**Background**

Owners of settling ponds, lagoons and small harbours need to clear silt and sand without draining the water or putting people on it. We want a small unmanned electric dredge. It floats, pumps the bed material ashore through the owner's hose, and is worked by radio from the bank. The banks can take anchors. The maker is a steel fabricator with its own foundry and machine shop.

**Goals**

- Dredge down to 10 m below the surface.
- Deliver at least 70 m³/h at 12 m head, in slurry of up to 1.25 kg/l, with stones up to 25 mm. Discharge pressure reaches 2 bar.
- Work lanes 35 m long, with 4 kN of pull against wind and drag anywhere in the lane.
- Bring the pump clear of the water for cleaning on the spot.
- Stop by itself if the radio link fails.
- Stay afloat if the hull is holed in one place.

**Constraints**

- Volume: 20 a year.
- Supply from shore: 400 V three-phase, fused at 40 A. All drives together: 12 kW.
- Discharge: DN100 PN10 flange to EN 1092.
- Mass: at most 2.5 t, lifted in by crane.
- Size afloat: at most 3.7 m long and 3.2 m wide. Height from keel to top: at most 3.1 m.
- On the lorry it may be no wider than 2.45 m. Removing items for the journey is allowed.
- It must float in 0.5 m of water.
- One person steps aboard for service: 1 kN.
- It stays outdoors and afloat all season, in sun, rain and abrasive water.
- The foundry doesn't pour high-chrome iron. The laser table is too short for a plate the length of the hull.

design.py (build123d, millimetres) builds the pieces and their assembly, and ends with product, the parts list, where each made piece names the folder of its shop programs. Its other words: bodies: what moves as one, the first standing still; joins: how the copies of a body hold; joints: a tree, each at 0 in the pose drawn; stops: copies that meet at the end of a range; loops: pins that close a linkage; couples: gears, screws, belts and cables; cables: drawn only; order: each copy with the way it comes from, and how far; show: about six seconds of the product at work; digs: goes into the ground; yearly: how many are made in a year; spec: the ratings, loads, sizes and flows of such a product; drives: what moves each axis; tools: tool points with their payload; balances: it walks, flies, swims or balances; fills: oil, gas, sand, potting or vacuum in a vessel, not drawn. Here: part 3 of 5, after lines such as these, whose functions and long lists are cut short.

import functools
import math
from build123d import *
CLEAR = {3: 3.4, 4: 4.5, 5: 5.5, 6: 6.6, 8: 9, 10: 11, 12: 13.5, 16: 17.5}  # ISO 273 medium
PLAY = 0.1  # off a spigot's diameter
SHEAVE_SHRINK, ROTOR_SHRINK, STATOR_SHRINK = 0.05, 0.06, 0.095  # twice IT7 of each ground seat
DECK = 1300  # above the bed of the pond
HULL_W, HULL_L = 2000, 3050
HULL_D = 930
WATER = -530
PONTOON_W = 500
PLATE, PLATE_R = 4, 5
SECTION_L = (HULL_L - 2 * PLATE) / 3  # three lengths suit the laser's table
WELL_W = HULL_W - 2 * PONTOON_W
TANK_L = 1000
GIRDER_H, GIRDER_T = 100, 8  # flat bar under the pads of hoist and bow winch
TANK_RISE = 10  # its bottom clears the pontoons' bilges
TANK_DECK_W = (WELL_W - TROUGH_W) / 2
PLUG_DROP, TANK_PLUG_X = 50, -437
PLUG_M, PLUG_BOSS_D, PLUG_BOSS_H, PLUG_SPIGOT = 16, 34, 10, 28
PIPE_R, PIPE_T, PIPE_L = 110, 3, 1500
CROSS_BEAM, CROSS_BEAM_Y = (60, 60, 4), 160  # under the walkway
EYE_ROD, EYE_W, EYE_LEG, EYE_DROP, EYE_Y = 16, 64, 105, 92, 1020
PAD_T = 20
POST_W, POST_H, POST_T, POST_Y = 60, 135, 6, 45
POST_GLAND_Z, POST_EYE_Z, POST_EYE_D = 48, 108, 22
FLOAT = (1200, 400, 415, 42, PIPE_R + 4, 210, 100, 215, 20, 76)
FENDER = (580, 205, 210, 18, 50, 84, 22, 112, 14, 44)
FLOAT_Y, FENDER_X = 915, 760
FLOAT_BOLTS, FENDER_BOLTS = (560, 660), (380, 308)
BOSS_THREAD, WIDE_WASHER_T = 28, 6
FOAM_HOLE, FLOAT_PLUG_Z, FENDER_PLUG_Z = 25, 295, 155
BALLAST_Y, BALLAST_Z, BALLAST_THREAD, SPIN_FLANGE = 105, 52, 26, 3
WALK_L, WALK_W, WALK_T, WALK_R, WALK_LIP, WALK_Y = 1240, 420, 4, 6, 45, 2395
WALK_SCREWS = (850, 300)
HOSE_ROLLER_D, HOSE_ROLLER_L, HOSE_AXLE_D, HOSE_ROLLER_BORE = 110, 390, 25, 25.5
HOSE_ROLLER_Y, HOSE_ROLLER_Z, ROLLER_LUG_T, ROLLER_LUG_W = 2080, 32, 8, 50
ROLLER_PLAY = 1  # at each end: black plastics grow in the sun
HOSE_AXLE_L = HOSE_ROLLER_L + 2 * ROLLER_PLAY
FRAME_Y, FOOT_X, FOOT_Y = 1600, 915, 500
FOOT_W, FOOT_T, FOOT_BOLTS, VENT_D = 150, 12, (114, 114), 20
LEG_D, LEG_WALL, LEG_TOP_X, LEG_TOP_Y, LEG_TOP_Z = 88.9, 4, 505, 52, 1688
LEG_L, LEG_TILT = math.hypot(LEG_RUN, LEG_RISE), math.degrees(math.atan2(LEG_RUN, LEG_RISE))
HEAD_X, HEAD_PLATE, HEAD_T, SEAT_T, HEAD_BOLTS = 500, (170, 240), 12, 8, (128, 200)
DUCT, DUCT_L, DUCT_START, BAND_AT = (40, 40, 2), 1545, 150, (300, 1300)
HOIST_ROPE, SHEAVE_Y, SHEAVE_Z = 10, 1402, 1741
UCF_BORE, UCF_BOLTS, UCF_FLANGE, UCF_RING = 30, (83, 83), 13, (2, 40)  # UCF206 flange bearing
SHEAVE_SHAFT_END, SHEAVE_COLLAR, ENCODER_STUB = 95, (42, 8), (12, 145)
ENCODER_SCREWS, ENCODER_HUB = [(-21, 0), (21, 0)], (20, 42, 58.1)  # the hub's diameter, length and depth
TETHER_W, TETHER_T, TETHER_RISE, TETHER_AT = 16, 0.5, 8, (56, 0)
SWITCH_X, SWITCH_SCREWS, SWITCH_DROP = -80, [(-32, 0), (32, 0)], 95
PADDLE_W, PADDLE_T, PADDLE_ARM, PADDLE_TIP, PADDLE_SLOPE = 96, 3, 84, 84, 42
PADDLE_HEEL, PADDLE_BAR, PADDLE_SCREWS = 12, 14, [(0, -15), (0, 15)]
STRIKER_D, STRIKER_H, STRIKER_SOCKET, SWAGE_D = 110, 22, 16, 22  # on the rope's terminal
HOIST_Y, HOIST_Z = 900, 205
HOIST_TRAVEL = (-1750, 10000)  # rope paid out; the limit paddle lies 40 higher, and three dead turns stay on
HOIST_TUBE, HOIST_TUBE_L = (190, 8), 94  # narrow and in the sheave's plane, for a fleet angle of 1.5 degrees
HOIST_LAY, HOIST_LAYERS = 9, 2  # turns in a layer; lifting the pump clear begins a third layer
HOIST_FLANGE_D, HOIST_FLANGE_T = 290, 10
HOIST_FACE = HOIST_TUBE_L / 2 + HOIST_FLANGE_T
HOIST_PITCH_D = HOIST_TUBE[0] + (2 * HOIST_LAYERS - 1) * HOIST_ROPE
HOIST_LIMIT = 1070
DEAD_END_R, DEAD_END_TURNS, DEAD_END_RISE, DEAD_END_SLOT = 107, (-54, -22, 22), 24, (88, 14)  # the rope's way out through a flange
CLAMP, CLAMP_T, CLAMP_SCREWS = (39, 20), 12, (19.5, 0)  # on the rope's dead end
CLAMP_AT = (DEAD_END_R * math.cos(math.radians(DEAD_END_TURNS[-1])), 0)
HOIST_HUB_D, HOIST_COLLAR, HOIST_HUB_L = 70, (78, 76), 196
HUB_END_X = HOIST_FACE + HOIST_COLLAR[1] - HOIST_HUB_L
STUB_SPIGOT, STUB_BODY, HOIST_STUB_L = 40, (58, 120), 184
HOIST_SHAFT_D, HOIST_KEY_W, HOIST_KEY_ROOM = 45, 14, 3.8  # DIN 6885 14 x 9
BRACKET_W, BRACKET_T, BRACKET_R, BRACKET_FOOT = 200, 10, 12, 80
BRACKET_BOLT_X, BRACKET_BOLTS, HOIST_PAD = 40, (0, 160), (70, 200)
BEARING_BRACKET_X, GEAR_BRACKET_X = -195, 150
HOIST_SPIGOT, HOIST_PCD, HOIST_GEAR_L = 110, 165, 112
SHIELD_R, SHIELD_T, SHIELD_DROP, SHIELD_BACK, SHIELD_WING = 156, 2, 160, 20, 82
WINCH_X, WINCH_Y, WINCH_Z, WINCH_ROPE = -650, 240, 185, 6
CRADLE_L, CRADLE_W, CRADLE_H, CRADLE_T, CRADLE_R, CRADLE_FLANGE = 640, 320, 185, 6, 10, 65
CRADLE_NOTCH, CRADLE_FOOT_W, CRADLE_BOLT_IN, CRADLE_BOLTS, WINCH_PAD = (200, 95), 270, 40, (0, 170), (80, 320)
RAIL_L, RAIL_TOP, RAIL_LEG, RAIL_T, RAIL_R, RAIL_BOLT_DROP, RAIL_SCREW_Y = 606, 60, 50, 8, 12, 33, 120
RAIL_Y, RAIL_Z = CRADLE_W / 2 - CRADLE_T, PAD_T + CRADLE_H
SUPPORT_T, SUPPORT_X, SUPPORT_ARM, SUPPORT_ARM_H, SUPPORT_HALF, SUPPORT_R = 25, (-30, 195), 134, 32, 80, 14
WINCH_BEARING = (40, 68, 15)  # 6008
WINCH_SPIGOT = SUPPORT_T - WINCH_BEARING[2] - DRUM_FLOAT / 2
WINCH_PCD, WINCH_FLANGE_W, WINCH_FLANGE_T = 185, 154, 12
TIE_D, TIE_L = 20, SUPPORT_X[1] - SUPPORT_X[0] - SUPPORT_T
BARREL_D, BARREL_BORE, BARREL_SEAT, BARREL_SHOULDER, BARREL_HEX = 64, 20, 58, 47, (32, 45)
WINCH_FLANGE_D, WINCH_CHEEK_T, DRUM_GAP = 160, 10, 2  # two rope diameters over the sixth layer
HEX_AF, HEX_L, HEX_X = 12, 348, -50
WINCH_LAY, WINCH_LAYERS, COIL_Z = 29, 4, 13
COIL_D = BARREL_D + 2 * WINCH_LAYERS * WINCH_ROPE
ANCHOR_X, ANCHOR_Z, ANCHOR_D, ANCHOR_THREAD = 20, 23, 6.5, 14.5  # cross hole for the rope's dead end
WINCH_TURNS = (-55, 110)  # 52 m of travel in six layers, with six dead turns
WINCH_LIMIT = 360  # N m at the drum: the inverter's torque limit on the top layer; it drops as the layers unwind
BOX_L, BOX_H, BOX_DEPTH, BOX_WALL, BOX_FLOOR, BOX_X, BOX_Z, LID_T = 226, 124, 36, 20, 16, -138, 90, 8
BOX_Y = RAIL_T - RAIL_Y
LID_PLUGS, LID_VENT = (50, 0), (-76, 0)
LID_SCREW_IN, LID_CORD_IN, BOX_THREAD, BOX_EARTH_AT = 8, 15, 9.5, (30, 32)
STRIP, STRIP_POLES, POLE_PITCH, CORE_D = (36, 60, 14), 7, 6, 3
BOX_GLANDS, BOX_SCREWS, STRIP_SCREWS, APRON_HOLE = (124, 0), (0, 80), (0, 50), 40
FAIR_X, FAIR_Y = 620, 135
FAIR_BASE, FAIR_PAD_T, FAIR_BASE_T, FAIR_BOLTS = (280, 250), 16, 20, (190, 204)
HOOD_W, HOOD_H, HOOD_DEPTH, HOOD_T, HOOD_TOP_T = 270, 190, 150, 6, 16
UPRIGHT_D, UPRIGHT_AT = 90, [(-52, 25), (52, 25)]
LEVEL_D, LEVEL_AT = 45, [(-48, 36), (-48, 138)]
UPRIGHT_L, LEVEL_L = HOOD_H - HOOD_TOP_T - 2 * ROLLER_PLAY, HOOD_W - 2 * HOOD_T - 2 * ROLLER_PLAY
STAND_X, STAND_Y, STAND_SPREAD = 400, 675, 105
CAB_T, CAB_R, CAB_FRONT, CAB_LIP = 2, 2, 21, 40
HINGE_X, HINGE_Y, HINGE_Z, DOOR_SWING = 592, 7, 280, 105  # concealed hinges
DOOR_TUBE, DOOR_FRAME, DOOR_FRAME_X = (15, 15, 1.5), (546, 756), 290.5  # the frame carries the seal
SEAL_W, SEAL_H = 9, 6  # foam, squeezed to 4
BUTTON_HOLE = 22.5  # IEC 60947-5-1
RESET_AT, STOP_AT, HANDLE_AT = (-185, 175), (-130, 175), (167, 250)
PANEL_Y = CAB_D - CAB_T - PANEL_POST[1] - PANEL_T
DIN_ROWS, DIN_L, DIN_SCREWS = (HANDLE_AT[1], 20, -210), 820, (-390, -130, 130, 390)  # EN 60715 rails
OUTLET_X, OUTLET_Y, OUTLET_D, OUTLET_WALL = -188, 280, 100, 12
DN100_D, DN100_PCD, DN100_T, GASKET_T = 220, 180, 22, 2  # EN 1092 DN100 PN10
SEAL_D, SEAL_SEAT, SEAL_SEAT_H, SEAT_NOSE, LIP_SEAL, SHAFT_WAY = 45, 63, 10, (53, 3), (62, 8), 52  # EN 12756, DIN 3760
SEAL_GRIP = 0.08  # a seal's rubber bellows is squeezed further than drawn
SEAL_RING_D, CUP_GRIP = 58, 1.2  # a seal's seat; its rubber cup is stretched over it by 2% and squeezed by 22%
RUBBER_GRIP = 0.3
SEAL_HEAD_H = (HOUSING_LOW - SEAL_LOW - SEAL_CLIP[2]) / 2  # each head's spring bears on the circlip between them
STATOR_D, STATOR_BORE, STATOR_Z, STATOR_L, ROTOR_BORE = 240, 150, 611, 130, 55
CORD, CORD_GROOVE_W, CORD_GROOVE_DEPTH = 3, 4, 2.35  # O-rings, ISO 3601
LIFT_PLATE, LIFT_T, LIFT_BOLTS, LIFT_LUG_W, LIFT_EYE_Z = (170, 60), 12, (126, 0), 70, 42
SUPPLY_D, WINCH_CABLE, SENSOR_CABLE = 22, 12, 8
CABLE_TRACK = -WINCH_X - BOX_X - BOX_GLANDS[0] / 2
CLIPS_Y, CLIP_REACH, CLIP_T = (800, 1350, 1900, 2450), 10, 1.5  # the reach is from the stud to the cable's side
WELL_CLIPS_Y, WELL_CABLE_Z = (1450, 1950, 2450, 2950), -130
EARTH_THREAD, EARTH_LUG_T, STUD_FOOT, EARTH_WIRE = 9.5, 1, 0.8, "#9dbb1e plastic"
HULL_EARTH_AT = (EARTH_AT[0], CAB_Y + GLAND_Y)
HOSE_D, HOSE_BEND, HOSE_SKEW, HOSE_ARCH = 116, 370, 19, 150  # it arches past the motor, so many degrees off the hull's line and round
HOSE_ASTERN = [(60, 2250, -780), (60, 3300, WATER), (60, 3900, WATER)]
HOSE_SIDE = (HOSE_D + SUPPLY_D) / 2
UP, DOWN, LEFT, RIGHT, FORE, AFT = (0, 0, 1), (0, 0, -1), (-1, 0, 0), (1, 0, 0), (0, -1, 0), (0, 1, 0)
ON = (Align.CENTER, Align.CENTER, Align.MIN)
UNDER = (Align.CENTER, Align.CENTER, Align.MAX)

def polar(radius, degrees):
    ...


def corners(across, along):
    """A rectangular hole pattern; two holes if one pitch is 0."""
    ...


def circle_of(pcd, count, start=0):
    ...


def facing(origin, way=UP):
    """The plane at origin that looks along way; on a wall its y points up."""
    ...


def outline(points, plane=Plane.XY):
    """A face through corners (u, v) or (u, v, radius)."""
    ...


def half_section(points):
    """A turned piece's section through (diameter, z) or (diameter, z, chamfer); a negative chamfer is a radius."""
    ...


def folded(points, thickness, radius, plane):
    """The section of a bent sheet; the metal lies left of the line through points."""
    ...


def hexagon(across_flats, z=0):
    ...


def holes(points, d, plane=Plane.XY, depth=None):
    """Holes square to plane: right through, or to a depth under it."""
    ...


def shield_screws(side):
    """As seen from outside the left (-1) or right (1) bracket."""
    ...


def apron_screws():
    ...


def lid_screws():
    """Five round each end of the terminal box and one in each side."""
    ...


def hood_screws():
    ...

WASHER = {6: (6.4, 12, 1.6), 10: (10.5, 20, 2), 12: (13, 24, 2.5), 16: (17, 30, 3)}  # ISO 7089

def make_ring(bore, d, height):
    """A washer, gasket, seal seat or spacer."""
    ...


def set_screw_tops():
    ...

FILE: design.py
def make_cable_clip(d, bore):
    reach = CLIP_REACH + d / 2
    with BuildPart() as clip:  # DIN 3016
        with BuildSketch(Plane.XZ):
            with Locations((-8, 0)):
                Rectangle(reach + 8, CLIP_T, align=Align.MIN)
            with Locations((reach, CLIP_T + d / 2)):
                Circle(CLIP_T + d / 2)
                Circle(bore / 2, mode=Mode.SUBTRACT)
        extrude(amount=7.5, both=True)
        holes([(0, 0)], CLEAR[6])
    return clip.part


def make_weld_stud(foot):
    with BuildPart() as stud:  # ISO 13918 PT
        revolve(half_section([(0, 0), (foot, 0), (foot, STUD_FOOT), (6, STUD_FOOT), (6, 14, 0.5), (0, 14)]))
    return stud.part


def make_duct_grommet():
    width, height, wall = DUCT
    with BuildPart() as grommet:
        for inset, length in ((0, wall), (wall - RUBBER_GRIP, -14)):
            with BuildSketch():
                RectangleRounded(width - 2 * inset, height - 2 * inset, 2 * wall - inset)
            extrude(amount=length)
        holes([(0, 0)], 26)
    return grommet.part


def make_hose_band():
    """Ties the pump's cable to the hose."""
    with BuildPart() as band:
        for grow, mode in ((1, Mode.ADD), (0, Mode.SUBTRACT)):
            slant = math.degrees(math.acos((HOSE_D - SUPPLY_D) / (HOSE_D + SUPPLY_D)))
            (x, y), (u, v) = polar(HOSE_D / 2 + grow, slant), polar(SUPPLY_D / 2 + grow, slant)
            with BuildSketch():
                with BuildLine():
                    ThreePointArc((x, y), (-HOSE_D / 2 - grow, 0), (x, -y))
                    Line((x, -y), (HOSE_SIDE + u, -v))
                    ThreePointArc((HOSE_SIDE + u, -v), (HOSE_SIDE + SUPPLY_D / 2 + grow, 0), (HOSE_SIDE + u, v))
                    Line((HOSE_SIDE + u, v), (x, y))
                make_face()
            extrude(amount=6, both=True, mode=mode)
    return band.part


def make_duct_band():
    radius, far, half = LEG_D / 2, -LEG_D / 2 - DUCT[0], DUCT[1] / 2
    with BuildPart() as band:
        for grow, mode in ((1, Mode.ADD), (0, Mode.SUBTRACT)):
            x, y = polar(radius + grow, 107)
            with BuildSketch():
                with BuildLine():
                    ThreePointArc((x, -y), (radius + grow, 0), (x, y))
                    Polyline((x, y), (far - grow, half + grow), (far - grow, -half - grow), (x, -y))
                make_face()
            extrude(amount=10, both=True, mode=mode)
    return band.part


# ---------------------------------------------------------------- bought drives and sensors, to catalogue sizes

WINCH_PORT, HOIST_PORT = facing((0, -48, 202), FORE), facing((0, 115, 20), DOWN)
BREATHER_PORT = facing((0, 72, 96), AFT)
ENCODER_PORT, SWITCH_PORT = facing((0, -29, -18), FORE), facing((0, 0, -SWITCH_DROP - 20), DOWN)


def band_screws(d, z):
    """The heads of the screws round a winch's housing."""
    with Locations((0, 0, z)), PolarLocations(d / 2, 6, 30):
        Cylinder(4, 6, rotation=(0, 90, 0))


def make_winch_motor():
    spigot = WINCH_BEARING[1] - PLAY
    with BuildPart() as motor:
        with BuildSketch():
            RectangleRounded(WINCH_FLANGE_W, WINCH_FLANGE_W, 12)
        extrude(amount=WINCH_FLANGE_T)
        revolve(half_section([(0, -WINCH_SPIGOT), (spigot, -WINCH_SPIGOT, 1), (spigot, 0), (132, 0), (132, 62), (136, 62), (136, 70), (132, 70),
                              (132, 160, -18), (92, 160), (92, 240), (104, 240), (104, 268, -8), (64, 268), (64, 278, -4), (0, 278)]))
        with BuildSketch(facing((0, 0, 202), AFT)):
            RectangleRounded(64, 68, 8)
        extrude(amount=64)
        with Locations(WINCH_PORT):
            Cylinder(16, 10, align=UNDER)
        band_screws(132, 88)
        revolve(half_section([(0, -10), (58, -10), (58, -4), (25.1, -4), (25.1, 29.9), (75, 29.9), (75, 140.1), (25.1, 140.1), (25.1, 251), (0, 251)]), mode=Mode.SUBTRACT)
        holes(circle_of(WINCH_PCD, 4, 45), CLEAR[8])
        holes([(0, 0)], 20, WINCH_PORT, 16)
    return motor.part


def make_winch_rotor():
    with BuildPart() as rotor:
        revolve(half_section([(0, -8), (25, -8, 1), (25, 30), (74, 30), (74, 140), (25, 140), (25, 250), (0, 250)]))
        extrude(hexagon(HEX_AF + PLAY, -8), 28.5, mode=Mode.SUBTRACT)
    return rotor.part


def make_winch_reducer():
    spigot = WINCH_BEARING[1] - PLAY
    with BuildPart() as case:
        with BuildSketch():
            RectangleRounded(WINCH_FLANGE_W, WINCH_FLANGE_W, 12)
        extrude(amount=WINCH_FLANGE_T)
        revolve(half_section([(0, -WINCH_SPIGOT), (spigot, -WINCH_SPIGOT, 1), (spigot, 0), (134, 0), (134, 45), (138, 45), (138, 85), (134, 85),
                              (134, 128, -22), (30, 128), (30, 140, -4), (0, 140)]))
        with Locations(BREATHER_PORT):
            Cylinder(9, 10, align=UNDER)
        band_screws(138, 54)
        revolve(half_section([(0, -10), (58, -10), (58, 36), (112, 36), (112, 52), (30.1, 52), (30.1, 95), (0, 95)]), mode=Mode.SUBTRACT)
        holes(circle_of(WINCH_PCD, 4, 45), CLEAR[8])
        holes([(0, 0)], 10, BREATHER_PORT, 12)
    return case.part


def make_breather():
    with BuildPart() as breather:
        revolve(half_section([(0, -8), (10, -8, 0.6), (10, 0), (14, 0), (14, 6), (22, 6), (22, 20, -4), (0, 20)]))
    return breather.part


def make_winch_carrier():
    with BuildPart() as carrier:
        revolve(half_section([(BARREL_BORE, -8), (57.9, -8, 5), (57.9, 36.1), (110, 36.1), (110, 51.9), (BARREL_BORE, 51.9)]))
        extrude(hexagon(BARREL_HEX[0] + PLAY, -8), BARREL_HEX[1], mode=Mode.SUBTRACT)
    return carrier.part


def make_winch_sun():
    with BuildPart() as sun:
        revolve(half_section([(0, 52.1), (30, 52.1), (30, 94.9), (0, 94.9)]))
        extrude(hexagon(HEX_AF + PLAY, 52), 26.5, mode=Mode.SUBTRACT)
    return sun.part


def rope_coil(bore, d, rope, turns, tail):
    """The turns on a drum, and the dead end through the points of tail."""
    with BuildPart() as coil:
        with BuildSketch(Plane.XZ):
            with BuildLine():
                valley = d / 2 - 0.35 * rope
                for k in range(turns):
                    ThreePointArc((valley, k * rope), (d / 2, (k + 0.5) * rope), (valley, (k + 1) * rope))
                Polyline((valley, turns * rope), (bore / 2, turns * rope), (bore / 2, 0), (valley, 0))
            make_face()
        revolve()
        with BuildLine():
            if len(tail) > 2:
                FilletPolyline(*tail, radius=3 * rope)
            else:
                Line(*tail)
        with BuildSketch(facing(tail[0], Vector(tail[1]) - Vector(tail[0]))):
            Circle(rope / 2)
        sweep()
    return coil.part


def make_hoist_rope_coil():
    outside = HOIST_FACE + (HOIST_LAY + 1) * HOIST_ROPE / 2
    tail = [(*polar(DEAD_END_R, turn), z) for turn, z in zip(DEAD_END_TURNS, (outside - DEAD_END_RISE, outside, outside))]
    return rope_coil(HOIST_TUBE[0], HOIST_PITCH_D + HOIST_ROPE, HOIST_ROPE, HOIST_LAY, tail)


def make_winch_rope_coil():
    return rope_coil(BARREL_D, COIL_D, WINCH_ROPE, WINCH_LAY, [(ANCHOR_X, y, ANCHOR_Z - COIL_Z) for y in (-20, 40)])


def make_hoist_reducer():
    with BuildPart() as case:
        revolve(half_section([(50.1, -8), (HOIST_SPIGOT, -8, 1), (HOIST_SPIGOT, 0), (196, 0), (196, 18, 2), (150, 18, -5), (150, 100, -5), (200, 100, 2), (200, HOIST_GEAR_L),
                              (24.1, HOIST_GEAR_L), (24.1, 80), (122, 80), (122, 40), (50.1, 40)]))
        holes(circle_of(HOIST_PCD, 6), 10, facing((0, 0, 0), DOWN), 24)
    return case.part


def make_hoist_output():
    with BuildPart() as shaft:
        revolve(half_section([(0, -95), (HOIST_SHAFT_D - PLAY / 2, -95, 1), (HOIST_SHAFT_D - PLAY / 2, -27), (50, -27), (50, 40.1), (120, 40.1), (120, 79.9), (0, 79.9)]))
        with BuildSketch(facing((0, 0, -61), RIGHT)):
            SlotOverall(63, HOIST_KEY_W, rotation=90)
        extrude(amount=HOIST_SHAFT_D / 2 + 3.5)
    return shaft.part


def make_hoist_motor():
    with BuildPart() as motor:  # IEC 90 B5
        revolve(half_section([(0, 0), (200, 0), (200, 12, 2), (146, 12), (146, 165), (168, 165), (168, 255, -22), (0, 255)]))
        with BuildSketch(Plane.XY.offset(24)), PolarLocations(76, 24):
            Rectangle(14, 4)
        extrude(amount=141)
        with BuildSketch(facing((0, 0, 62), AFT)):
            RectangleRounded(84, 84, 8)
        extrude(amount=135)
        revolve(half_section([(0, 0), (24.1, 0), (24.1, 39.9), (85, 39.9), (85, 150.1), (24.1, 150.1), (24.1, 236), (0, 236)]), mode=Mode.SUBTRACT)
        holes([(0, 0)], 20, HOIST_PORT, 16)
    return motor.part


def make_hoist_rotor():
    with BuildPart() as rotor:
        revolve(half_section([(0, -31.5), (24, -31.5), (24, 40), (84, 40), (84, 150), (24, 150), (24, 235), (0, 235)]))
    return rotor.part


def make_encoder():
    with BuildPart() as case:
        revolve(half_section([(0, 0), (58, 0, 1), (58, -52, 2), (20.1, -52), (20.1, -16), (0, -16)]))
        holes(ENCODER_SCREWS, 4, depth=10)
        holes([(0, 0)], 16, ENCODER_PORT, 16)
    return case.part


def make_encoder_hub():
    return make_ring(ENCODER_STUB[0], *ENCODER_HUB[:2])


def make_encoder_tether():
    """The encoder rides on the shaft; this spring arm only keeps its case from turning."""
    top = TETHER_RISE - TETHER_T
    with BuildPart() as arm:
        extrude(folded([(-28, 0), (36, 0), (36, top), (TETHER_AT[0] + 12, top)], TETHER_T, 4 * TETHER_T, Plane.XZ), TETHER_W / 2, both=True)
        holes(ENCODER_SCREWS, CLEAR[4])
        with BuildSketch(), Locations(TETHER_AT):
            SlotOverall(10, CLEAR[5])
        extrude(amount=TETHER_RISE, mode=Mode.SUBTRACT)
    return arm.part


def make_limit_switch():
    with BuildPart() as switch:
        Box(44, 44, SWITCH_DROP + 20, align=UNDER)
        fillet(switch.edges().filter_by(Axis.Z), 4)
        Box(82, 44, 6, align=UNDER)
        holes(SWITCH_SCREWS, CLEAR[5])
        holes([(0, 0)], 16, SWITCH_PORT, 14.5)
        holes([(0, -SWITCH_DROP)], 10.1, Plane.YZ.offset(22), 38)
    return switch.part


def make_switch_shaft():
    with BuildPart() as shaft:
        Box(PADDLE_BAR, PADDLE_BAR, PADDLE_W + 4)
        Cylinder(5, 15.9 - SWITCH_X, align=UNDER)
        holes(PADDLE_SCREWS, 5, Plane.XZ)
    return shaft.part


def make_stator():
    with BuildPart() as stator:
        revolve(half_section([(STATOR_BORE, 0), (162, 0), (162, -38, -12), (212, -38, -12), (212, 0), (STATOR_D + STATOR_SHRINK, 0), (STATOR_D + STATOR_SHRINK, STATOR_L, 1),
                              (212, STATOR_L), (212, STATOR_L + 38, -12), (162, STATOR_L + 38, -12), (162, STATOR_L), (STATOR_BORE, STATOR_L)]))
    return stator.part


def make_cage_rotor():
    d = STATOR_BORE - 1
    with BuildPart() as rotor:
        revolve(half_section([(ROTOR_BORE, 0, 1), (100, 0), (102, -14), (142, -14), (144, 0), (d, 0), (d, STATOR_L),
                              (144, STATOR_L), (142, STATOR_L + 14), (102, STATOR_L + 14), (100, STATOR_L), (ROTOR_BORE, STATOR_L)]))
    return rotor.part


def make_seal_head():
    bore = SEAL_D - SEAL_GRIP
    with BuildPart() as head:
        revolve(half_section([(bore, 0), (56, 0), (56, 5), (61, 5), (61, 16), (55, 16), (55, SEAL_HEAD_H - 3), (61, SEAL_HEAD_H - 3), (61, SEAL_HEAD_H), (bore, SEAL_HEAD_H)]))
    return head.part


def make_lower_seal_seat():
    with BuildPart() as seat:
        add(make_ring(SEAL_D + 2, SEAL_RING_D, SEAL_SEAT_H))
        add(make_ring(SEAL_D + 2, SEAT_NOSE[0], SEAL_SEAT_H + SEAT_NOSE[1]))
    return seat.part


def make_flange_gasket():
    with BuildPart() as gasket:
        add(make_ring(OUTLET_D + 15, DN100_D, GASKET_T))
        holes(circle_of(DN100_PCD, 8, 22.5), 16.5)
    return gasket.part


ELBOW_R, ELBOW_RUN, ELBOW_TAIL = 110, 40, 100


def make_hose_bend():
    with BuildPart() as bend:
        revolve(half_section([(OUTLET_D, 0), (DN100_D, 0), (DN100_D, DN100_T, 1), (110, DN100_T), (110, ELBOW_RUN), (OUTLET_D, ELBOW_RUN)]))
        revolve(bend.faces().sort_by(Axis.Z)[-1], Axis((0, ELBOW_R, ELBOW_RUN), LEFT), 90)
        with BuildSketch(facing((0, ELBOW_R, ELBOW_RUN + ELBOW_R), AFT)):
            Circle(63)
            Circle(OUTLET_D / 2, mode=Mode.SUBTRACT)
        extrude(amount=ELBOW_TAIL)
        holes(circle_of(DN100_PCD, 8, 22.5), 18, Plane.XY.offset(DN100_T), DN100_T)
    return bend.part


FORK_W, FORK_L = 34, 125


def make_rope_fork():
    with BuildPart() as fork:
        extrude(outline([(-20, -20, 19), (20, -20, 19), (20, 46, 8), (-20, 46, 8)], Plane.XZ), FORK_W / 2, both=True)
        Box(44, LIFT_T + 1, 60, mode=Mode.SUBTRACT)
        revolve(half_section([(0, 46), (SWAGE_D, 46), (SWAGE_D, FORK_L, 1), (0, FORK_L)]))
        holes([(0, 0)], 16.5, Plane.XZ)
    return fork.part


# ---------------------------------------------------------------- bought cabinet fittings, to catalogue sizes

HINGE_PIN = (5, 40)
KNUCKLE_H, KNUCKLE_PLAY = 16, 1.6  # the door rests on the arms; the play under them takes the scatter of the welded halves


def make_hinge_arm():
    reach = CAB_FRONT - HINGE_Y
    with BuildPart() as leaf:
        extrude(outline([(0, -3), (0, 3), (-14, 3), (-14, reach), (-19, reach), (-19, -3)]), KNUCKLE_H / 2, both=True)
        extrude(outline([(-19, reach - 3), (-13, reach - 3), (-13, reach), (-19, reach)]), 25, both=True)
        Cylinder(4.5, KNUCKLE_H)
        holes([(0, 0)], HINGE_PIN[0] - PLAY / 2)
    return leaf.part


def make_hinge_leaf():
    face = CAB_T - HINGE_Y
    with BuildPart() as leaf:
        extrude(outline([(-19, face), (0, face), (0, face + 1.8), (-19, face + 1.8)]), 20, both=True)
        Cylinder(4.5, HINGE_PIN[1])
        Box(12, 12, KNUCKLE_H + KNUCKLE_PLAY, mode=Mode.SUBTRACT)
        holes([(0, 0)], HINGE_PIN[0] + PLAY)
    return leaf.part


def make_door_seal():
    with BuildPart() as seal:
        with BuildSketch():
            RectangleRounded(*[size + SEAL_W for size in DOOR_FRAME], SEAL_W + 1)
            RectangleRounded(*[size - SEAL_W for size in DOOR_FRAME], 1, mode=Mode.SUBTRACT)
        extrude(amount=SEAL_H)
    return seal.part


def make_operator(shape, grip=None):
    """The front of a 22 mm panel device: its threaded neck."""
    with BuildPart() as operator:
        revolve(half_section([(0, -14), (22, -14, 0.6), (22, 0), *shape]))
        if grip:
            with BuildSketch():
                SlotOverall(*grip[:2], rotation=120)
            extrude(amount=grip[2])
    return operator.part


def make_lamp():
    return make_operator([(29, 0), (29, 6, 1), (23, 6), (23, 13, -5), (0, 13)])


def make_button():
    return make_operator([(29, 0), (29, 11, 1), (23, 11), (23, 9), (0, 9)])


def make_selector():
    return make_operator([(29, 0), (29, 11, 1), (0, 11)], (28, 8, 27))


def make_stop_button():
    return make_operator([(29, 0), (29, 14), (22, 14), (22, 28), (40, 28), (40, 46, -7), (0, 46)])


LEGEND_T = 1.5


def make_legend_holder():
    with BuildPart() as holder:
        extrude(outline([(-15, -15, 2), (15, -15, 2), (15, 32, 2), (-15, 32, 2)]), LEGEND_T)
        holes([(0, 0)], BUTTON_HOLE)
    return holder.part


BLOCK_W, BLOCK_H, BLOCK_DEPTH = 30, 44, 48


def make_contact_block():
    with BuildPart() as block:
        Box(BLOCK_W, BLOCK_H, BLOCK_DEPTH, align=UNDER)
        holes([(0, 0)], 22, depth=16)
    return block.part


COUPLING_L, COUPLING_GRIP = 36, 15  # the handle's socket, and how far the isolator's shaft enters it


def make_isolator_handle():
    with BuildPart() as handle:
        add(make_operator([(52, 0), (52, 20, 2), (0, 20)], (66, 14, 40)))
        with BuildSketch():
            RectangleRounded(70, 70, 5)
        extrude(amount=10)
        Cylinder(9, COUPLING_L, align=UNDER)
        with Locations((0, 0, -COUPLING_L)):
            Box(10, 6.6, COUPLING_GRIP + 3, align=ON, mode=Mode.SUBTRACT)
    return handle.part


METER_DEPTH = 60


def make_meter(cut):
    """A panel instrument: bezel, window, and a spring catch on each side of its case."""
    width, height = cut
    with BuildPart() as meter:
        Box(width + 4, height + 4, 6, align=ON)
        with Locations((0, 0, 6)):
            Box(width - 10, height - 14, 2, mode=Mode.SUBTRACT)
        Box(width - 0.4, height - 0.4, METER_DEPTH, align=UNDER)
        x = width / 2
        extrude(outline([(-x - 0.5, -CAB_T), (0.2 - x, -10), (x - 0.2, -10), (x + 0.5, -CAB_T)], Plane.XZ), 6, both=True)
    return meter.part


def make_lock_barrel():
    with BuildPart() as barrel:
        revolve(half_section([(14.1, -17), (22, -17, 0.6), (22, 0), (29, 0), (29, 5, 1.5), (19, 5), (19, -1), (14.1, -1)]))
    return barrel.part


CAM_Z, CAM_T = -CAB_FRONT - CAB_T, 4


def make_lock_spindle():
    with BuildPart() as spindle:
        revolve(half_section([(0, CAM_Z), (14, CAM_Z), (14, -0.95), (18, -0.95), (18, 1), (0, 1)]))
        Box(4, 13, 5, align=ON)
        Box(9, 9, CAM_T - CAM_Z - 0.3, align=UNDER)
        holes([(0, 0)], 6, facing((0, 0, CAM_Z - CAM_T), DOWN), 14)
    return spindle.part

def make_lock_cam():
    with BuildPart() as cam:
        extrude(outline([(-10, -10, 9), (34, -10, 4), (34, 10, 4), (-10, 10, 9)]), -CAM_T)
        for side in (-1, 1):  # ramps that draw the door on to its seal
            extrude(outline([(3 * side, 0), (10 * side, 0), (10 * side, -3)][::-side], Plane.YZ.offset(10)), 24, mode=Mode.SUBTRACT)
        Box(9.1, 9.1, CAM_T, align=UNDER, mode=Mode.SUBTRACT)
    return cam.part


TOWER_D, TOWER_BASE, TOWER_LIGHT = 68, 58, 62


def make_tower_base():
    return make_operator([(TOWER_D - 4, 0), (TOWER_D - 4, TOWER_BASE - 12), (TOWER_D, TOWER_BASE - 10), (TOWER_D, TOWER_BASE), (0, TOWER_BASE)])


def make_tower_light():
    with BuildPart() as light:
        revolve(half_section([(0, 0), (TOWER_D, 0, 1), (TOWER_D, TOWER_LIGHT - 12, 1), (TOWER_D - 4, TOWER_LIGHT - 12), (TOWER_D - 4, TOWER_LIGHT), (0, TOWER_LIGHT)]))
    return light.part


def make_tower_sounder():
    with BuildPart() as sounder:
        revolve(half_section([(0, 0), (TOWER_D, 0, 1), (TOWER_D, 12), (TOWER_D - 8, 14), (TOWER_D - 8, 52), (TOWER_D + 2, 54), (TOWER_D + 2, 76, -6), (0, 76)]))
    return sounder.part


def make_aerial():
    with BuildPart() as aerial:
        revolve(half_section([(0, -16), (12, -16, 0.6), (12, 0), (34, 0), (32, 8), (10, 32), (7, 60), (3, 62), (3, 185), (0, 185)]))
    return aerial.part


DIN_W, DIN_H, DIN_T = 35, 7.5, 1  # EN 60715 TH35-7.5


def make_din_rail():
    half = [(13.5, 0), (13.5, DIN_H - DIN_T), (DIN_W / 2, DIN_H - DIN_T), (DIN_W / 2, DIN_H), (12.5, DIN_H), (12.5, DIN_T)]
    with BuildPart() as rail:
        extrude(outline(half + [(-y, z) for y, z in half[::-1]], Plane.YZ), DIN_L / 2, both=True)
        holes([(x, 0) for x in DIN_SCREWS], CLEAR[5])
    return rail.part


# Rail devices: width, height, depth, poles, row and places along the rail
DEVICES = {"Pump breaker": (45, 96, 92, 3, 0, [-290]), "Motor breaker": (45, 90, 78, 3, 0, [-180, -70, 40]),
           "Isolator": (70, 90, 80, 4, 0, [HANDLE_AT[0]]), "Main breaker": (72, 88, 72, 4, 0, [255]), "Line contactor": (55, 112, 125, 3, 0, [335]),
           "Phase monitor": (23, 90, 90, 3, 0, [395]), "Control breaker": (54, 88, 72, 3, 0, [450]),
           "Soft starter": (55, 125, 150, 3, 1, [-290]), "Inverter": (90, 128, 146, 8, 1, [-180, -70, 40]),
           "PLC": (140, 100, 75, 12, 1, [215]), "Safety relay": (45, 100, 115, 4, 1, [335]), "Power supply": (60, 124, 115, 4, 1, [450]),
           "Terminal row": (160, 56, 70, 14, 2, [-250, 22, 255]), "Radio receiver": (90, 90, 70, 6, 2, [-115]),
           "Current transformer": (50, 70, 70, 2, 2, [138]), "Braking resistor": (50, 130, 120, 4, 2, [375]), "Heater": (70, 100, 70, 2, 2, [450])}


def make_rail_device(name):
    """A housing with a row of terminal screws above and below, and a foot that snaps behind the rail's lips."""
    width, height, depth, poles = DEVICES[name][:4]
    lip, step = DIN_W / 2, 0.8 * depth
    half = [(lip + 0.1, DIN_H), (lip + 0.1, DIN_H - DIN_T), (lip - 0.5, DIN_H - DIN_T), (lip + 0.5, 4), (height / 2, 4),
            (height / 2, step), (height / 2 - 16, step), (height / 2 - 16, depth)]
    with BuildPart() as device:
        extrude(outline(half + [(-y, z) for y, z in half[::-1]], Plane.YZ), width / 2, both=True)
        with Locations((0, 0, step)), GridLocations(width / poles, height - 16, poles, 2):
            Cylinder(3, 8, mode=Mode.SUBTRACT)
        if name == "Isolator":
            with Locations((0, 0, depth)):
                Box(6, 6, PANEL_Y - depth - COUPLING_L + COUPLING_GRIP, align=ON)
    return device.part


def make_terminal_strip():
    with BuildPart() as strip:
        Box(*STRIP, align=ON)
        holes(corners(*STRIP_SCREWS), CLEAR[4])
    return strip.part


# ---------------------------------------------------------------- where each copy goes, what holds it, and in what order

places, joins, bodies, joints, couples, drives, stops, loops = {}, [], {"hull": []}, [], [], [], [], []


def at(frame, origin=(0, 0, 0), way=UP, turn=0):
    return frame * facing(origin, way).location * Rot(Z=turn)


def point(frame, local=(0, 0, 0)):
    return [round(v, 3) for v in (frame * Pos(*local)).position]


def heading(frame, way=UP):
    return [round(v, 6) for v in ((frame * Pos(*way)).position - frame.position).normalized()]


def put(piece, place, body=None, **held):
    """Adds a copy; held names its joins, as weld=other or weld=[others]."""
    places.setdefault(piece, []).append(place)
    copy = f"{piece}-{len(places[piece])}"
    bodies.setdefault(body or "hull", []).append(copy)
    for how, others in held.items():
        joins.extend([copy, other, how] for other in ([others] if isinstance(others, str) else others))
    return copy


class Bench:
    """A sub-assembly: its frame, the body that it moves with, and its steps."""

    def __init__(self, name, frame, body=None):
        self.name, self.frame, self.body, self.steps = name, frame, body, []

    def step(self, copies, way=None, travel=0, then=(), **more):
        """The way out from the copies' place: one straight move, then any further (way, travel)."""
        if then:
            more["path"] = [[round(v * far, 3) for v in heading(self.frame, toward)] for toward, far in [(way, travel), *then]]
        elif way:
            more.update({"from": heading(self.frame, way), "travel": travel})
        self.steps.append({"put": copies, **more})

    def fit(self, piece, place=Location(), way=None, travel=0, body=None, in_place=None, **held):
        copy = put(piece, self.frame * place, body or self.body, **held)
        self.step([copy], way, travel, **({"in_place": in_place} if in_place else {}))
        return copy

    def several(self, piece, face, points, travel, body=None, then=(), **held):
        """Copies at points of a face, brought in square to it: from behind it if travel is negative."""
        copies = [put(piece, self.frame * face * Pos(*p), body or self.body, **held) for p in points]
        self.step(copies, heading(face, UP if travel > 0 else DOWN), abs(travel), then)
        return copies

    def screw(self, piece, face, points=((0, 0),), body=None, then=()):
        return self.several(piece, face, points, int(piece.rpartition("x")[2]) + 2, body, then)

    def unit(self, parts, way=None, travel=0):
        """A bought unit, whose parts (piece, place, body) go in together."""
        copies = [put(piece, self.frame * place, body or self.body) for piece, place, body in parts]
        self.step(copies, way, travel)
        return copies

    def take(self, other, way=None, travel=0, then=()):
        self.steps.append({"group": other.name, "steps": other.steps})
        self.step(["@" + other.name], way, travel, then)

    def hinge(self, name, axis, on="hull", **more):
        joints.append({"name": name, "type": "hinge", "on": on, "moves": name, "at": point(self.frame * axis), "axis": heading(self.frame * axis), **more})


def on(origin, way=UP, turn=0):
    return at(Location(), origin, way, turn)


def lying(origin, way, x_dir):
    return Plane(origin, x_dir=x_dir, z_dir=way).location


deck = Pos(0, 0, DECK)
end_for_end = Pos(0, HULL_L, 0) * Rot(Z=180)
SIDES = (-1, 1)


def float_places():
    """The four side floats, each with its filling plug toward the nearer end of the hull."""
    return [lying((side * HULL_W / 2, HULL_L / 2 + end * FLOAT_Y, WATER), (side, 0, 0), (0, end, 0)) for side in SIDES for end in SIDES]


def fender_places():
    return [lying((side * FENDER_X, 0, WATER), FORE, UP) for side in SIDES]


def clip_studs():
    """Beside the stern winch's cable, along the deck."""
    return [(CABLE_TRACK - CLIP_REACH - WINCH_CABLE / 2, y) for y in CLIPS_Y]


def well_studs():
    """Over the pump's cable, along the well's left wall."""
    return [lying((-WELL_W / 2, y, WELL_CABLE_Z + CLIP_REACH + SUPPLY_D / 2), RIGHT, DOWN) for y in WELL_CLIPS_Y]


def hose_stations():
    """Frame and body of each point on the hose, from the pump outward: z runs along it, and x toward the cable that is tied to it."""
    tail = point(pump * outlet, (0, ELBOW_R + ELBOW_TAIL, GASKET_T + ELBOW_RUN + ELBOW_R))
    arch = Pos(*tail) * Rot(Z=HOSE_SKEW) * Pos(0, HOSE_BEND)
    return [*[(arch * Rot(X=-angle) * lying((0, -HOSE_BEND, 0), UP, LEFT), "pump") for angle in (0, HOSE_ARCH / 2, HOSE_ARCH)],
            *[(deck * lying(spot, AFT, LEFT), "hull") for spot in HOSE_ASTERN]]


def build_pontoon(name, frame, beams_at):
    """Grows from the middle outward, so that each inside seam is welded through an open end.
    Returns its bench, its outer and inner shells, its end plates and the places of its test plugs."""
    bench = Bench(name, frame * Pos((PONTOON_W - HULL_W) / 2, HULL_L / 2, -HULL_D / 2))
    inner, outer = {}, {}
    for k in (0, -1, 1):
        middle, way = k * SECTION_L, (0, k, 0) if k else None
        bulkhead = [bench.fit("Bulkhead", on((0, middle / 2, 0), FORE), way, 30, weld=[inner[0], outer[0]])] if k else []
        inner[k] = bench.fit("Hull shell" if k else "Well shell", Pos(0, middle) * Rot(Y=180), way, 30, weld=bulkhead and [*bulkhead, inner[0]])
        web = bench.fit("Web frame", on((0, middle, 0), FORE), LEFT, PONTOON_W, weld=inner[k])
        lid = Bench(f"{name} deck {k + 2}", bench.frame)
        outer[k] = lid.fit("Hull shell", Pos(0, middle), weld=[inner[k], web, *(bulkhead and [*bulkhead, outer[0]])])
        for y in (y for y in beams_at if abs(y - middle) < SECTION_L / 2):
            lid.fit("Deck beam", lying((0, y, HULL_D / 2 - PLATE), RIGHT, DOWN), DOWN, HULL_D, weld=outer[k])
        bench.take(lid, LEFT, PONTOON_W + 10)
    faces = [on((0, end * HULL_L / 2, 0), (0, end, 0)) for end in SIDES]
    ends = [bench.fit("End plate", face, heading(face), 30, weld=[inner[k], outer[k]]) for face, k in zip(faces, SIDES)]
    plugs = [face * Pos(0, HULL_D / 2 - PLUG_DROP) for face in faces + [on((PONTOON_W / 2, 0, 0), RIGHT)]]
    for place, wall in zip(plugs, ends + [inner[0]]):
        bench.fit("Plug boss", place, heading(place), 20, weld=wall)
    return bench, *([shells[k] for k in sorted(shells)] for shells in (outer, inner)), ends, [deck.inverse() * bench.frame * place for place in plugs]


def build_hull():
    bench = Bench("hull weldment", deck)
    legs_y = [FRAME_Y + end * FOOT_Y for end in SIDES]
    left, *port = build_pontoon("left pontoon", deck, [y - HULL_L / 2 for y in legs_y])
    right, *starboard = build_pontoon("right pontoon", deck * end_for_end, [HULL_L / 2 - y for y in legs_y])
    plugs = port[3] + starboard[3]

    def shell(x, y, inner=False):
        """The shell that makes the deck and outer side, or the well's wall, at that place."""
        k = min(int(y // (HULL_L / 3)), 2)
        return port[inner][k] if x < 0 else starboard[inner][2 - k]

    walls = [shell(side, 0, True) for side in SIDES]
    trough = bench.fit("Trough", Pos(0, TANK_L / 2))
    faces = [on((0, 0, 0), FORE), on((0, TANK_L, 0), AFT)]
    ends = [bench.fit("Tank end", face, heading(face), 30, weld=[trough, *walls]) for face in faces]
    decks = {side: bench.fit("Tank deck", Pos(side * (WELL_W - TANK_DECK_W) / 2, TANK_L / 2), UP, 30, weld=[trough, wall, *ends]) for side, wall in zip(SIDES, walls)}
    for face, end in zip(faces, ends):
        plugs.append(face * Pos(TANK_PLUG_X, -PLUG_DROP))
        bench.fit("Plug boss", plugs[-1], heading(face), 20, weld=end)
    for post in cable_posts:
        bench.fit("Cable post", post, UP, POST_H, weld=trough)
    bench.take(left, LEFT, 50)
    bench.take(right, RIGHT, 50)
    girders = [(side, HOIST_Y - BRACKET_BOLTS[1] / 2) for side in SIDES] + [(-1, WINCH_Y + y) for _, y in corners(*CRADLE_BOLTS)]
    for side, y in girders:
        place = on((side * (WELL_W - TANK_DECK_W) / 2, y, -PLATE - GIRDER_H / 2), RIGHT)
        bench.fit("Hoist girder", place, DOWN, HULL_D, weld=[decks[side], trough, shell(side, y, True)])
    bench.fit("Tank bottom", Pos(0, TANK_L / 2, TANK_RISE - HULL_D), DOWN, 30, weld=ends + walls)
    for x, y in (HULL_EARTH_AT, *clip_studs()):
        bench.fit("Collar stud", Pos(x, y), UP, 20, weld=shell(x, y) if x > WELL_W / 2 else decks[-1])
    for stud, y in zip(well_studs(), WELL_CLIPS_Y):
        bench.fit("Collar stud", stud, RIGHT, 20, weld=shell(-1, y, True))
    beams = [bench.fit("Cross beam", lying((0, WALK_Y + end * CROSS_BEAM_Y, -CROSS_BEAM[1] / 2), (end, 0, 0), (0, end, 0)), UP, 80,
                       weld=[shell(side, WALK_Y, True) for side in SIDES]) for end in SIDES]
    for beam, end in zip(beams, SIDES):
        bench.several("Beam bush", Pos(0, WALK_Y + end * WALK_SCREWS[1] / 2, -CROSS_BEAM[1]), corners(WALK_SCREWS[0], 0), 80, weld=beam)
    for side in SIDES:
        x = side * (HOSE_AXLE_L + ROLLER_LUG_T) / 2
        bench.fit("Roller lug", on((x, HOSE_ROLLER_Y, HOSE_ROLLER_Z), RIGHT), DOWN, HULL_D + 80, weld=beams[0])
        pipes = []
        for end in SIDES:
            x, y = side * HULL_W / 2, HULL_L / 2 + end * PIPE_L / 2
            pipes.append(bench.fit("Side pipe", on((x, y, WATER), (side, 0, 0)), (side, 0, 0), PIPE_R + 10, weld=[shell(x, y), shell(x, HULL_L / 2), *pipes]))
            bench.fit("Pipe cap", lying((x, y + end * (PIPE_L + PIPE_T) / 2, WATER), (0, side, 0), UP), (0, end, 0), 50, weld=[pipes[-1], shell(x, y)])
            bench.fit("Lifting eye", on((x + side * EYE_ROD / 2, HULL_L / 2 + end * EYE_Y, -EYE_DROP), (side, 0, 0)), UP, EYE_DROP + 10, weld=shell(x, y))
    pads = [("Leg pad", Pos(side * FOOT_X, y)) for side in SIDES for y in legs_y] + [("Stand pad", Pos(side * STAND_X, STAND_Y)) for side in SIDES]
    pads += [("Hoist pad", Pos(x, HOIST_Y)) for x in (BEARING_BRACKET_X - BRACKET_BOLT_X, GEAR_BRACKET_X + BRACKET_BOLT_X)]
    for half in (Location(), end_for_end):
        pads += [("Winch pad", half * Pos(WINCH_X + side * (CRADLE_L / 2 - CRADLE_BOLT_IN), WINCH_Y)) for side in SIDES] + [("Fairlead pad", half * Pos(FAIR_X, FAIR_Y))]
    outrigger = bench.fit("Outrigger", end_for_end * Pos(-WELL_W / 2, WINCH_Y), AFT, 450, weld=shell(1, HULL_L, True))
    for piece, place in pads:
        x, y, _ = place.position
        bench.fit(piece, place, UP, 70, weld=shell(x, y) if abs(x) > WELL_W / 2 else decks[math.copysign(1, x)] if y < TANK_L else outrigger)
    for face in float_places():
        for bolt in corners(*FLOAT_BOLTS):
            bench.several("Float boss", face, [bolt], PIPE_R + 10, weld=shell(*point(face, bolt)[:2]))
    for face, plate in zip(fender_places(), (port[2][0], starboard[2][1])):
        bench.several("Fender boss", face, corners(*FENDER_BOLTS), 50, weld=plate)
    return bench, plugs


def fit_out_hull(bench, plugs):
    """Test plugs, floats, fenders, walkway and hose roller, after painting."""
    for place in plugs:
        bench.several("Test plug", place * Pos(Z=PLUG_BOSS_H), [(0, 0)], 20)
    for piece, faces, sizes, bolts, plug_z, size in (("Side float", float_places(), FLOAT, FLOAT_BOLTS, FLOAT_PLUG_Z, 16),
                                                     ("Fender", fender_places(), FENDER, FENDER_BOLTS, FENDER_PLUG_Z, 12)):
        for number, face in enumerate(faces, 1):
            aside, end = Bench(f"{piece.lower()} {number}", deck * face), on((sizes[0] / 2, 0, 0), RIGHT)
            shell = aside.fit(piece)
            aside.several("Foam plug", end, [(0, plug_z)], 20, weld=shell)  # spin welded
            if piece == "Fender":
                spots = [(side * BALLAST_Y, BALLAST_Z) for side in SIDES]
                aside.several("Ballast boss", end, spots, 30, weld=shell)
                aside.several("Ballast plug", end * Pos(Z=SPIN_FLANGE), spots, 30)
            bench.take(aside, heading(face), sizes[2] + 10)
            bench.several("Wide washer M12" if piece == "Fender" else "Float washer", face * Pos(Z=sizes[-1]), corners(*bolts), sizes[2])
            bench.screw(f"Bolt M{size}x30", face * Pos(Z=sizes[-1] + WIDE_WASHER_T), corners(*bolts))
    axis = on((-HOSE_AXLE_L / 2, HOSE_ROLLER_Y, HOSE_ROLLER_Z), RIGHT)
    aside = Bench("hose roller on its axle", deck * axis)
    aside.fit("Hose axle")
    aside.fit("Hose roller", Pos(Z=ROLLER_PLAY), UP, HOSE_AXLE_L, "hose roller")
    bench.take(aside, UP, HOSE_ROLLER_D)
    bench.hinge("hose roller", axis * Pos(Z=HOSE_AXLE_L / 2))
    for side in SIDES:
        bench.screw("Bolt M10x25", on((side * (HOSE_AXLE_L / 2 + ROLLER_LUG_T), HOSE_ROLLER_Y, HOSE_ROLLER_Z), (side, 0, 0)))
    bench.fit("Walkway", Pos(0, WALK_Y), UP, 140)
    bench.screw("Screw M8x16", Pos(0, WALK_Y, WALK_T), corners(*WALK_SCREWS))
    for post in cable_posts:
        fit_gland(bench, post * Pos(0, POST_GLAND_Z), 32, POST_T)
    fit_earth(bench, Pos(*HULL_EARTH_AT, STUD_FOOT), "Nut M6")
    bench.several("Cable clip", Pos(Z=STUD_FOOT), clip_studs(), 20)
    bench.several("Lock nut M6", Pos(Z=STUD_FOOT + CLIP_T), clip_studs(), 20)
    for piece, z in (("Wide cable clip", STUD_FOOT), ("Lock nut M6", STUD_FOOT + CLIP_T)):
        bench.step([put(piece, deck * stud * Pos(Z=z)) for stud in well_studs()], RIGHT, 30)


def fit_earth(bench, face, fixing="Screw M6x10", reach=20):
    """The earth wire's ring terminal and a toothed washer, under a screw or a stud's nut that holds nothing else."""
    for k, piece in enumerate(("Earth lug", "Toothed washer", fixing)):
        bench.several(piece, face * Pos(Z=k * EARTH_LUG_T), [(0, 0)], reach)


def fit_gland(bench, face, size, wall):
    bench.several(f"Gland M{size}", face, [(0, 0)], 20)
    bench.several(f"Gland nut M{size}", face * on((0, 0, -wall), DOWN), [(0, 0)], 16)


def flange_bearing(bench, face, body, bolt):
    """A UCF206 on a plate; two set screws lock its inner ring to the shaft."""
    bench.unit([("Flange bearing", face, None), ("Bearing insert", face, body)], heading(face), 110)
    bench.several("Washer M10", face * Pos(Z=UCF_FLANGE), corners(*UCF_BOLTS), 30)
    bench.screw(bolt, face * Pos(Z=UCF_FLANGE + WASHER[10][2]), corners(*UCF_BOLTS))
    for top in set_screw_tops():
        bench.screw("Set screw M6x8", face * top.location, body=body)


def build_hoist():
    bench = Bench("hoist winch", deck * Pos(0, HOIST_Y, HOIST_Z))
    gear, bearing = on((GEAR_BRACKET_X, 0, 0), RIGHT), on((BEARING_BRACKET_X, 0, 0), LEFT)
    seat = gear * Pos(Z=BRACKET_T)
    bench.fit("Gear bracket", gear)
    _, output, motor, rotor = bench.unit([("Hoist reducer", seat, None), ("Hoist output", seat, "hoist drum"),
                                          ("Hoist motor", seat * Pos(Z=HOIST_GEAR_L), None), ("Hoist rotor", seat * Pos(Z=HOIST_GEAR_L), "hoist rotor")], RIGHT, 210)
    bench.screw("Screw M10x25", on((GEAR_BRACKET_X, 0, 0), LEFT), circle_of(HOIST_PCD, 6))
    bench.several("Gland M20", seat * Pos(Z=HOIST_GEAR_L) * HOIST_PORT.location, [(0, 0)], 20)
    drum = Bench("hoist drum weldment", bench.frame, "hoist drum")
    left, right = [on((side * HOIST_TUBE_L / 2, 0, 0), (side, 0, 0)) for side in SIDES]
    hub = drum.fit("Hoist hub", on((HOIST_FACE, 0, 0), RIGHT))
    flange = drum.fit("Hoist flange", right, LEFT, HOIST_HUB_L, weld=hub)
    barrel = drum.fit("Hoist barrel", right * Pos(Z=-HOIST_TUBE_L), LEFT, HOIST_HUB_L, weld=flange)
    drum.fit("Hoist flange", left, LEFT, 30, weld=[hub, barrel])
    drum.fit("Hoist stub", on((HUB_END_X, 0, 0), LEFT), LEFT, STUB_SPIGOT + 10, weld=hub)
    coil = drum.fit("Hoist rope coil", on((HOIST_LAY * HOIST_ROPE / 2, 0, 0), LEFT), in_place="wound", linked=barrel)
    dead_end = left * Pos(*CLAMP_AT, HOIST_FLANGE_T + HOIST_ROPE)
    drum.fit("Rope clamp", dead_end, FORE, 80)
    drum.screw("Screw M8x30", dead_end * Pos(Z=CLAMP_T), corners(*CLAMP_SCREWS), then=[(FORE, 80)])
    bench.take(drum, LEFT, 100)
    bench.fit("Bearing bracket", bearing, LEFT, 70)
    flange_bearing(bench, bearing * Pos(Z=BRACKET_T), "hoist drum", "Bolt M10x25")
    bench.fit("Drum shield", Location(), FORE, SHIELD_R + SHIELD_BACK)
    for side, bracket in zip(SIDES, (bearing, gear)):
        bench.screw("Screw M6x10", bracket * Pos(Z=BRACKET_T + SHIELD_T), shield_screws(side))
    per_degree = math.pi * HOIST_PITCH_D / 360  # the second layer; the first and third differ by 9%
    bench.hinge("hoist drum", gear, range=[round(mm / per_degree) for mm in HOIST_TRAVEL])
    bench.hinge("hoist rotor", seat * Pos(Z=200))
    couples.append({"follows": "hoist rotor", "drive": "hoist drum", "ratio": 120, "between": [rotor, output], "unit": True})
    couples.append({"follows": "hoist", "drive": "hoist drum", "ratio": per_degree, "drum": coil})
    drives.append({"joint": "hoist drum", "by": [motor, rotor], "rated": 800, "peak": HOIST_LIMIT, "speed": 72, "brake": True})
    return bench


def build_winch(name, frame):
    bench = Bench(f"{name} unit", frame)
    near, far = [on((x, 0, WINCH_Z), RIGHT) for x in SUPPORT_X]
    motor_seat, gear_seat, start = on((SUPPORT_X[0], 0, WINCH_Z), LEFT), far * Pos(Z=SUPPORT_T), near * Pos(Z=SUPPORT_T)
    flange, width, rotor_body = circle_of(WINCH_PCD, 4, 45), WINCH_BEARING[2], f"{name} rotor"
    barrel = bench.fit("Winch barrel", start, body=name)
    for z, way in ((DRUM_GAP, LEFT), (TIE_L - DRUM_GAP - WINCH_CHEEK_T, RIGHT)):
        bench.fit("Winch flange", start * Pos(Z=z), way, 80, name, weld=barrel)
    bench.several("Set screw M8x8", start * on((BARREL_D / 2 - 1, 0, ANCHOR_Z), RIGHT), [(0, 0)], 60, name)  # tightened on the rope's end before spooling
    bench.fit("Winch rope coil", start * Pos(Z=COIL_Z), body=name, in_place="wound", linked=barrel)
    for support, ring, way in ((near, start * Pos(Z=-width), LEFT), (far, far, RIGHT)):
        inner, _ = bench.unit([("Drum bearing inner", ring, name), ("Drum bearing outer", ring, None)], way, 70)
        joins.append([inner, barrel, "press"])
        bench.fit("Drum support", support, way, 70)
    for spot in flange[:2]:
        bench.fit("Tie bar", start * Pos(*spot), UP, 40)
    motor, rotor = bench.unit([("Winch motor", motor_seat, None), ("Winch rotor", motor_seat, rotor_body)], LEFT, 20)
    bench.several("Gland M20", motor_seat * WINCH_PORT.location, [(0, 0)], 20)
    bench.fit("Drive shaft", on((HEX_X, 0, WINCH_Z), RIGHT), RIGHT, HEX_L, rotor_body)
    _, carrier, sun = bench.unit([("Winch reducer", gear_seat, None), ("Winch carrier", gear_seat, name), ("Winch sun", gear_seat, rotor_body)], RIGHT, 100)
    bench.several("Breather", gear_seat * BREATHER_PORT.location, [(0, 0)], 20)
    for seat in (motor_seat, gear_seat):
        bench.screw("Screw M8x55", seat * Pos(Z=WINCH_FLANGE_T), flange[:2])
        bench.screw("Screw M8x30", seat * Pos(Z=WINCH_FLANGE_T), flange[2:])
    box = Bench(f"{name} terminal box", frame)
    back, behind = on((BOX_X, BOX_Y, BOX_Z), FORE), on((BOX_X, BOX_Y, BOX_Z), AFT)
    box.fit("Winch apron", back)
    box.fit("Front rail", Pos(0, -RAIL_Y, RAIL_Z), UP, RAIL_LEG)
    box.screw("Bolt M6x16", back * Pos(Z=RAIL_T), apron_screws())
    box.fit("Terminal box", back, FORE, 10)
    box.screw("Screw M6x16", behind * Pos(Z=RAIL_T), corners(*BOX_SCREWS))
    box.several("Gland M20", behind, corners(*BOX_GLANDS), 60)
    box.fit("Terminal strip", back * Pos(Z=BOX_FLOOR), FORE, 30)
    box.screw("Screw M4x20", back * Pos(Z=BOX_FLOOR + 14), corners(*STRIP_SCREWS))
    fit_earth(box, back * Pos(*BOX_EARTH_AT, BOX_FLOOR), reach=30)
    box.fit("Lid O-ring", back * Pos(Z=BOX_DEPTH - CORD_GROOVE_DEPTH + CORD / 2), FORE, 10)
    box.fit("Terminal lid", back * Pos(Z=BOX_DEPTH), FORE, 10)
    lid = back * Pos(Z=BOX_DEPTH + LID_T)
    box.screw("Screw M5x16", lid, lid_screws())
    box.several("Blanking plug", lid, corners(*LID_PLUGS), 20)
    box.several("Vent plug", lid, [LID_VENT], 20)
    bench.take(box, FORE, RAIL_TOP)
    bench.fit("Back rail", Pos(0, RAIL_Y, RAIL_Z), AFT, 60)
    bench.screw("Bolt M8x25", Pos(Z=RAIL_Z), [(x + SUPPORT_T / 2, side * RAIL_SCREW_Y) for x in SUPPORT_X for side in SIDES])
    for side in SIDES:
        bench.fit("Cradle end", on((side * CRADLE_L / 2, 0, PAD_T), turn=90 + 90 * side), (side, 0, 0), 120)
    for side in SIDES:
        bolts = corners(CRADLE_L - 2 * CRADLE_BOLT_IN, 0)
        bench.screw("Bolt M10x30", on((0, side * CRADLE_W / 2, RAIL_Z - RAIL_BOLT_DROP), (0, side, 0)), bolts)
        bench.several("Lock nut M10", on((0, side * (RAIL_Y - RAIL_T), RAIL_Z - RAIL_BOLT_DROP), (0, -side, 0)), bolts, RAIL_TOP, then=[(UP, 120)])
    bench.hinge(name, start * Pos(Z=TIE_L / 2), range=[360 * turns for turns in WINCH_TURNS])
    bench.hinge(rotor_body, near)
    couples.append({"follows": rotor_body, "drive": name, "ratio": 90, "between": [sun, carrier], "unit": True})
    drives.append({"joint": name, "by": [motor, rotor], "rated": 300, "peak": WINCH_LIMIT, "speed": 96, "brake": True})
    return bench


def build_fairlead(name, frame):
    bench = Bench(name, frame * Pos(Z=FAIR_PAD_T + FAIR_BASE_T))
    base = bench.fit("Fairlead base", Pos(Z=-FAIR_BASE_T))
    for side in SIDES:
        bench.fit("Fairlead cheek", on((side * (HOOD_W - HOOD_T) / 2, 0, 0), RIGHT), UP, 20, weld=base)
    bench.fit("Fairlead top", Pos(Z=HOOD_H), UP, 20)
    for side in SIDES:
        bench.screw("Screw M6x16", on((side * HOOD_W / 2, 0, 0), (side, 0, 0)), hood_screws())

    def sleeved_roller(kind, k, axis, length, way):
        body = f"{name} {kind.lower()} {k}"
        aside = Bench(f"{body} on its sleeve", bench.frame * axis)
        roller = aside.fit(f"{kind} roller", Pos(Z=ROLLER_PLAY), body=body)
        for end in (on((0, 0, ROLLER_PLAY)), on((0, 0, ROLLER_PLAY + length), DOWN)):
            aside.several("Roller bush", end, [(0, 0)], -30, body, press=roller)
        aside.fit(f"{kind} sleeve", Location(), UP, length + 5)
        bench.take(aside, way, HOOD_DEPTH)
        bench.hinge(body, axis * Pos(Z=length / 2))

    for k, (x, y) in enumerate(UPRIGHT_AT, 1):
        sleeved_roller("Upright", k, Pos(x, y), UPRIGHT_L, AFT)
        bench.fit("Washer M16", Pos(x, y, HOOD_H), UP, 10)
        bench.screw("Axle bolt M16x210", Pos(x, y, HOOD_H + WASHER[16][2]))
    for k, (y, z) in enumerate(LEVEL_AT, 1):
        sleeved_roller("Level", k, on((HOOD_T - HOOD_W / 2, y, z), RIGHT), LEVEL_L, FORE)
        bench.screw("Axle bolt M16x300", on((-HOOD_W / 2, y, z), LEFT))
        bench.fit("Lock nut M16", on((HOOD_W / 2, y, z), RIGHT), RIGHT, 35)
    return bench


def leg_place(side, end):
    lean = math.degrees(math.atan2(end * (LEG_TOP_Y - FOOT_Y), side * (LEG_TOP_X - FOOT_X)))
    return Pos(side * FOOT_X, FRAME_Y + end * FOOT_Y, PAD_T + FOOT_T) * Rot(Z=lean) * Rot(Y=LEG_TILT)


def build_leg_pair(name, side):
    bench = Bench(name, deck)
    head = bench.fit("Head plate", Pos(side * HEAD_X, FRAME_Y, LEG_TOP_Z))
    for end in SIDES:
        leg = bench.fit("Leg", leg_place(side, end), (0, end, 0), 200, weld=head)
        bench.fit("Leg foot", Pos(side * FOOT_X, FRAME_Y + end * FOOT_Y, PAD_T), DOWN, 30, weld=leg)
    return bench
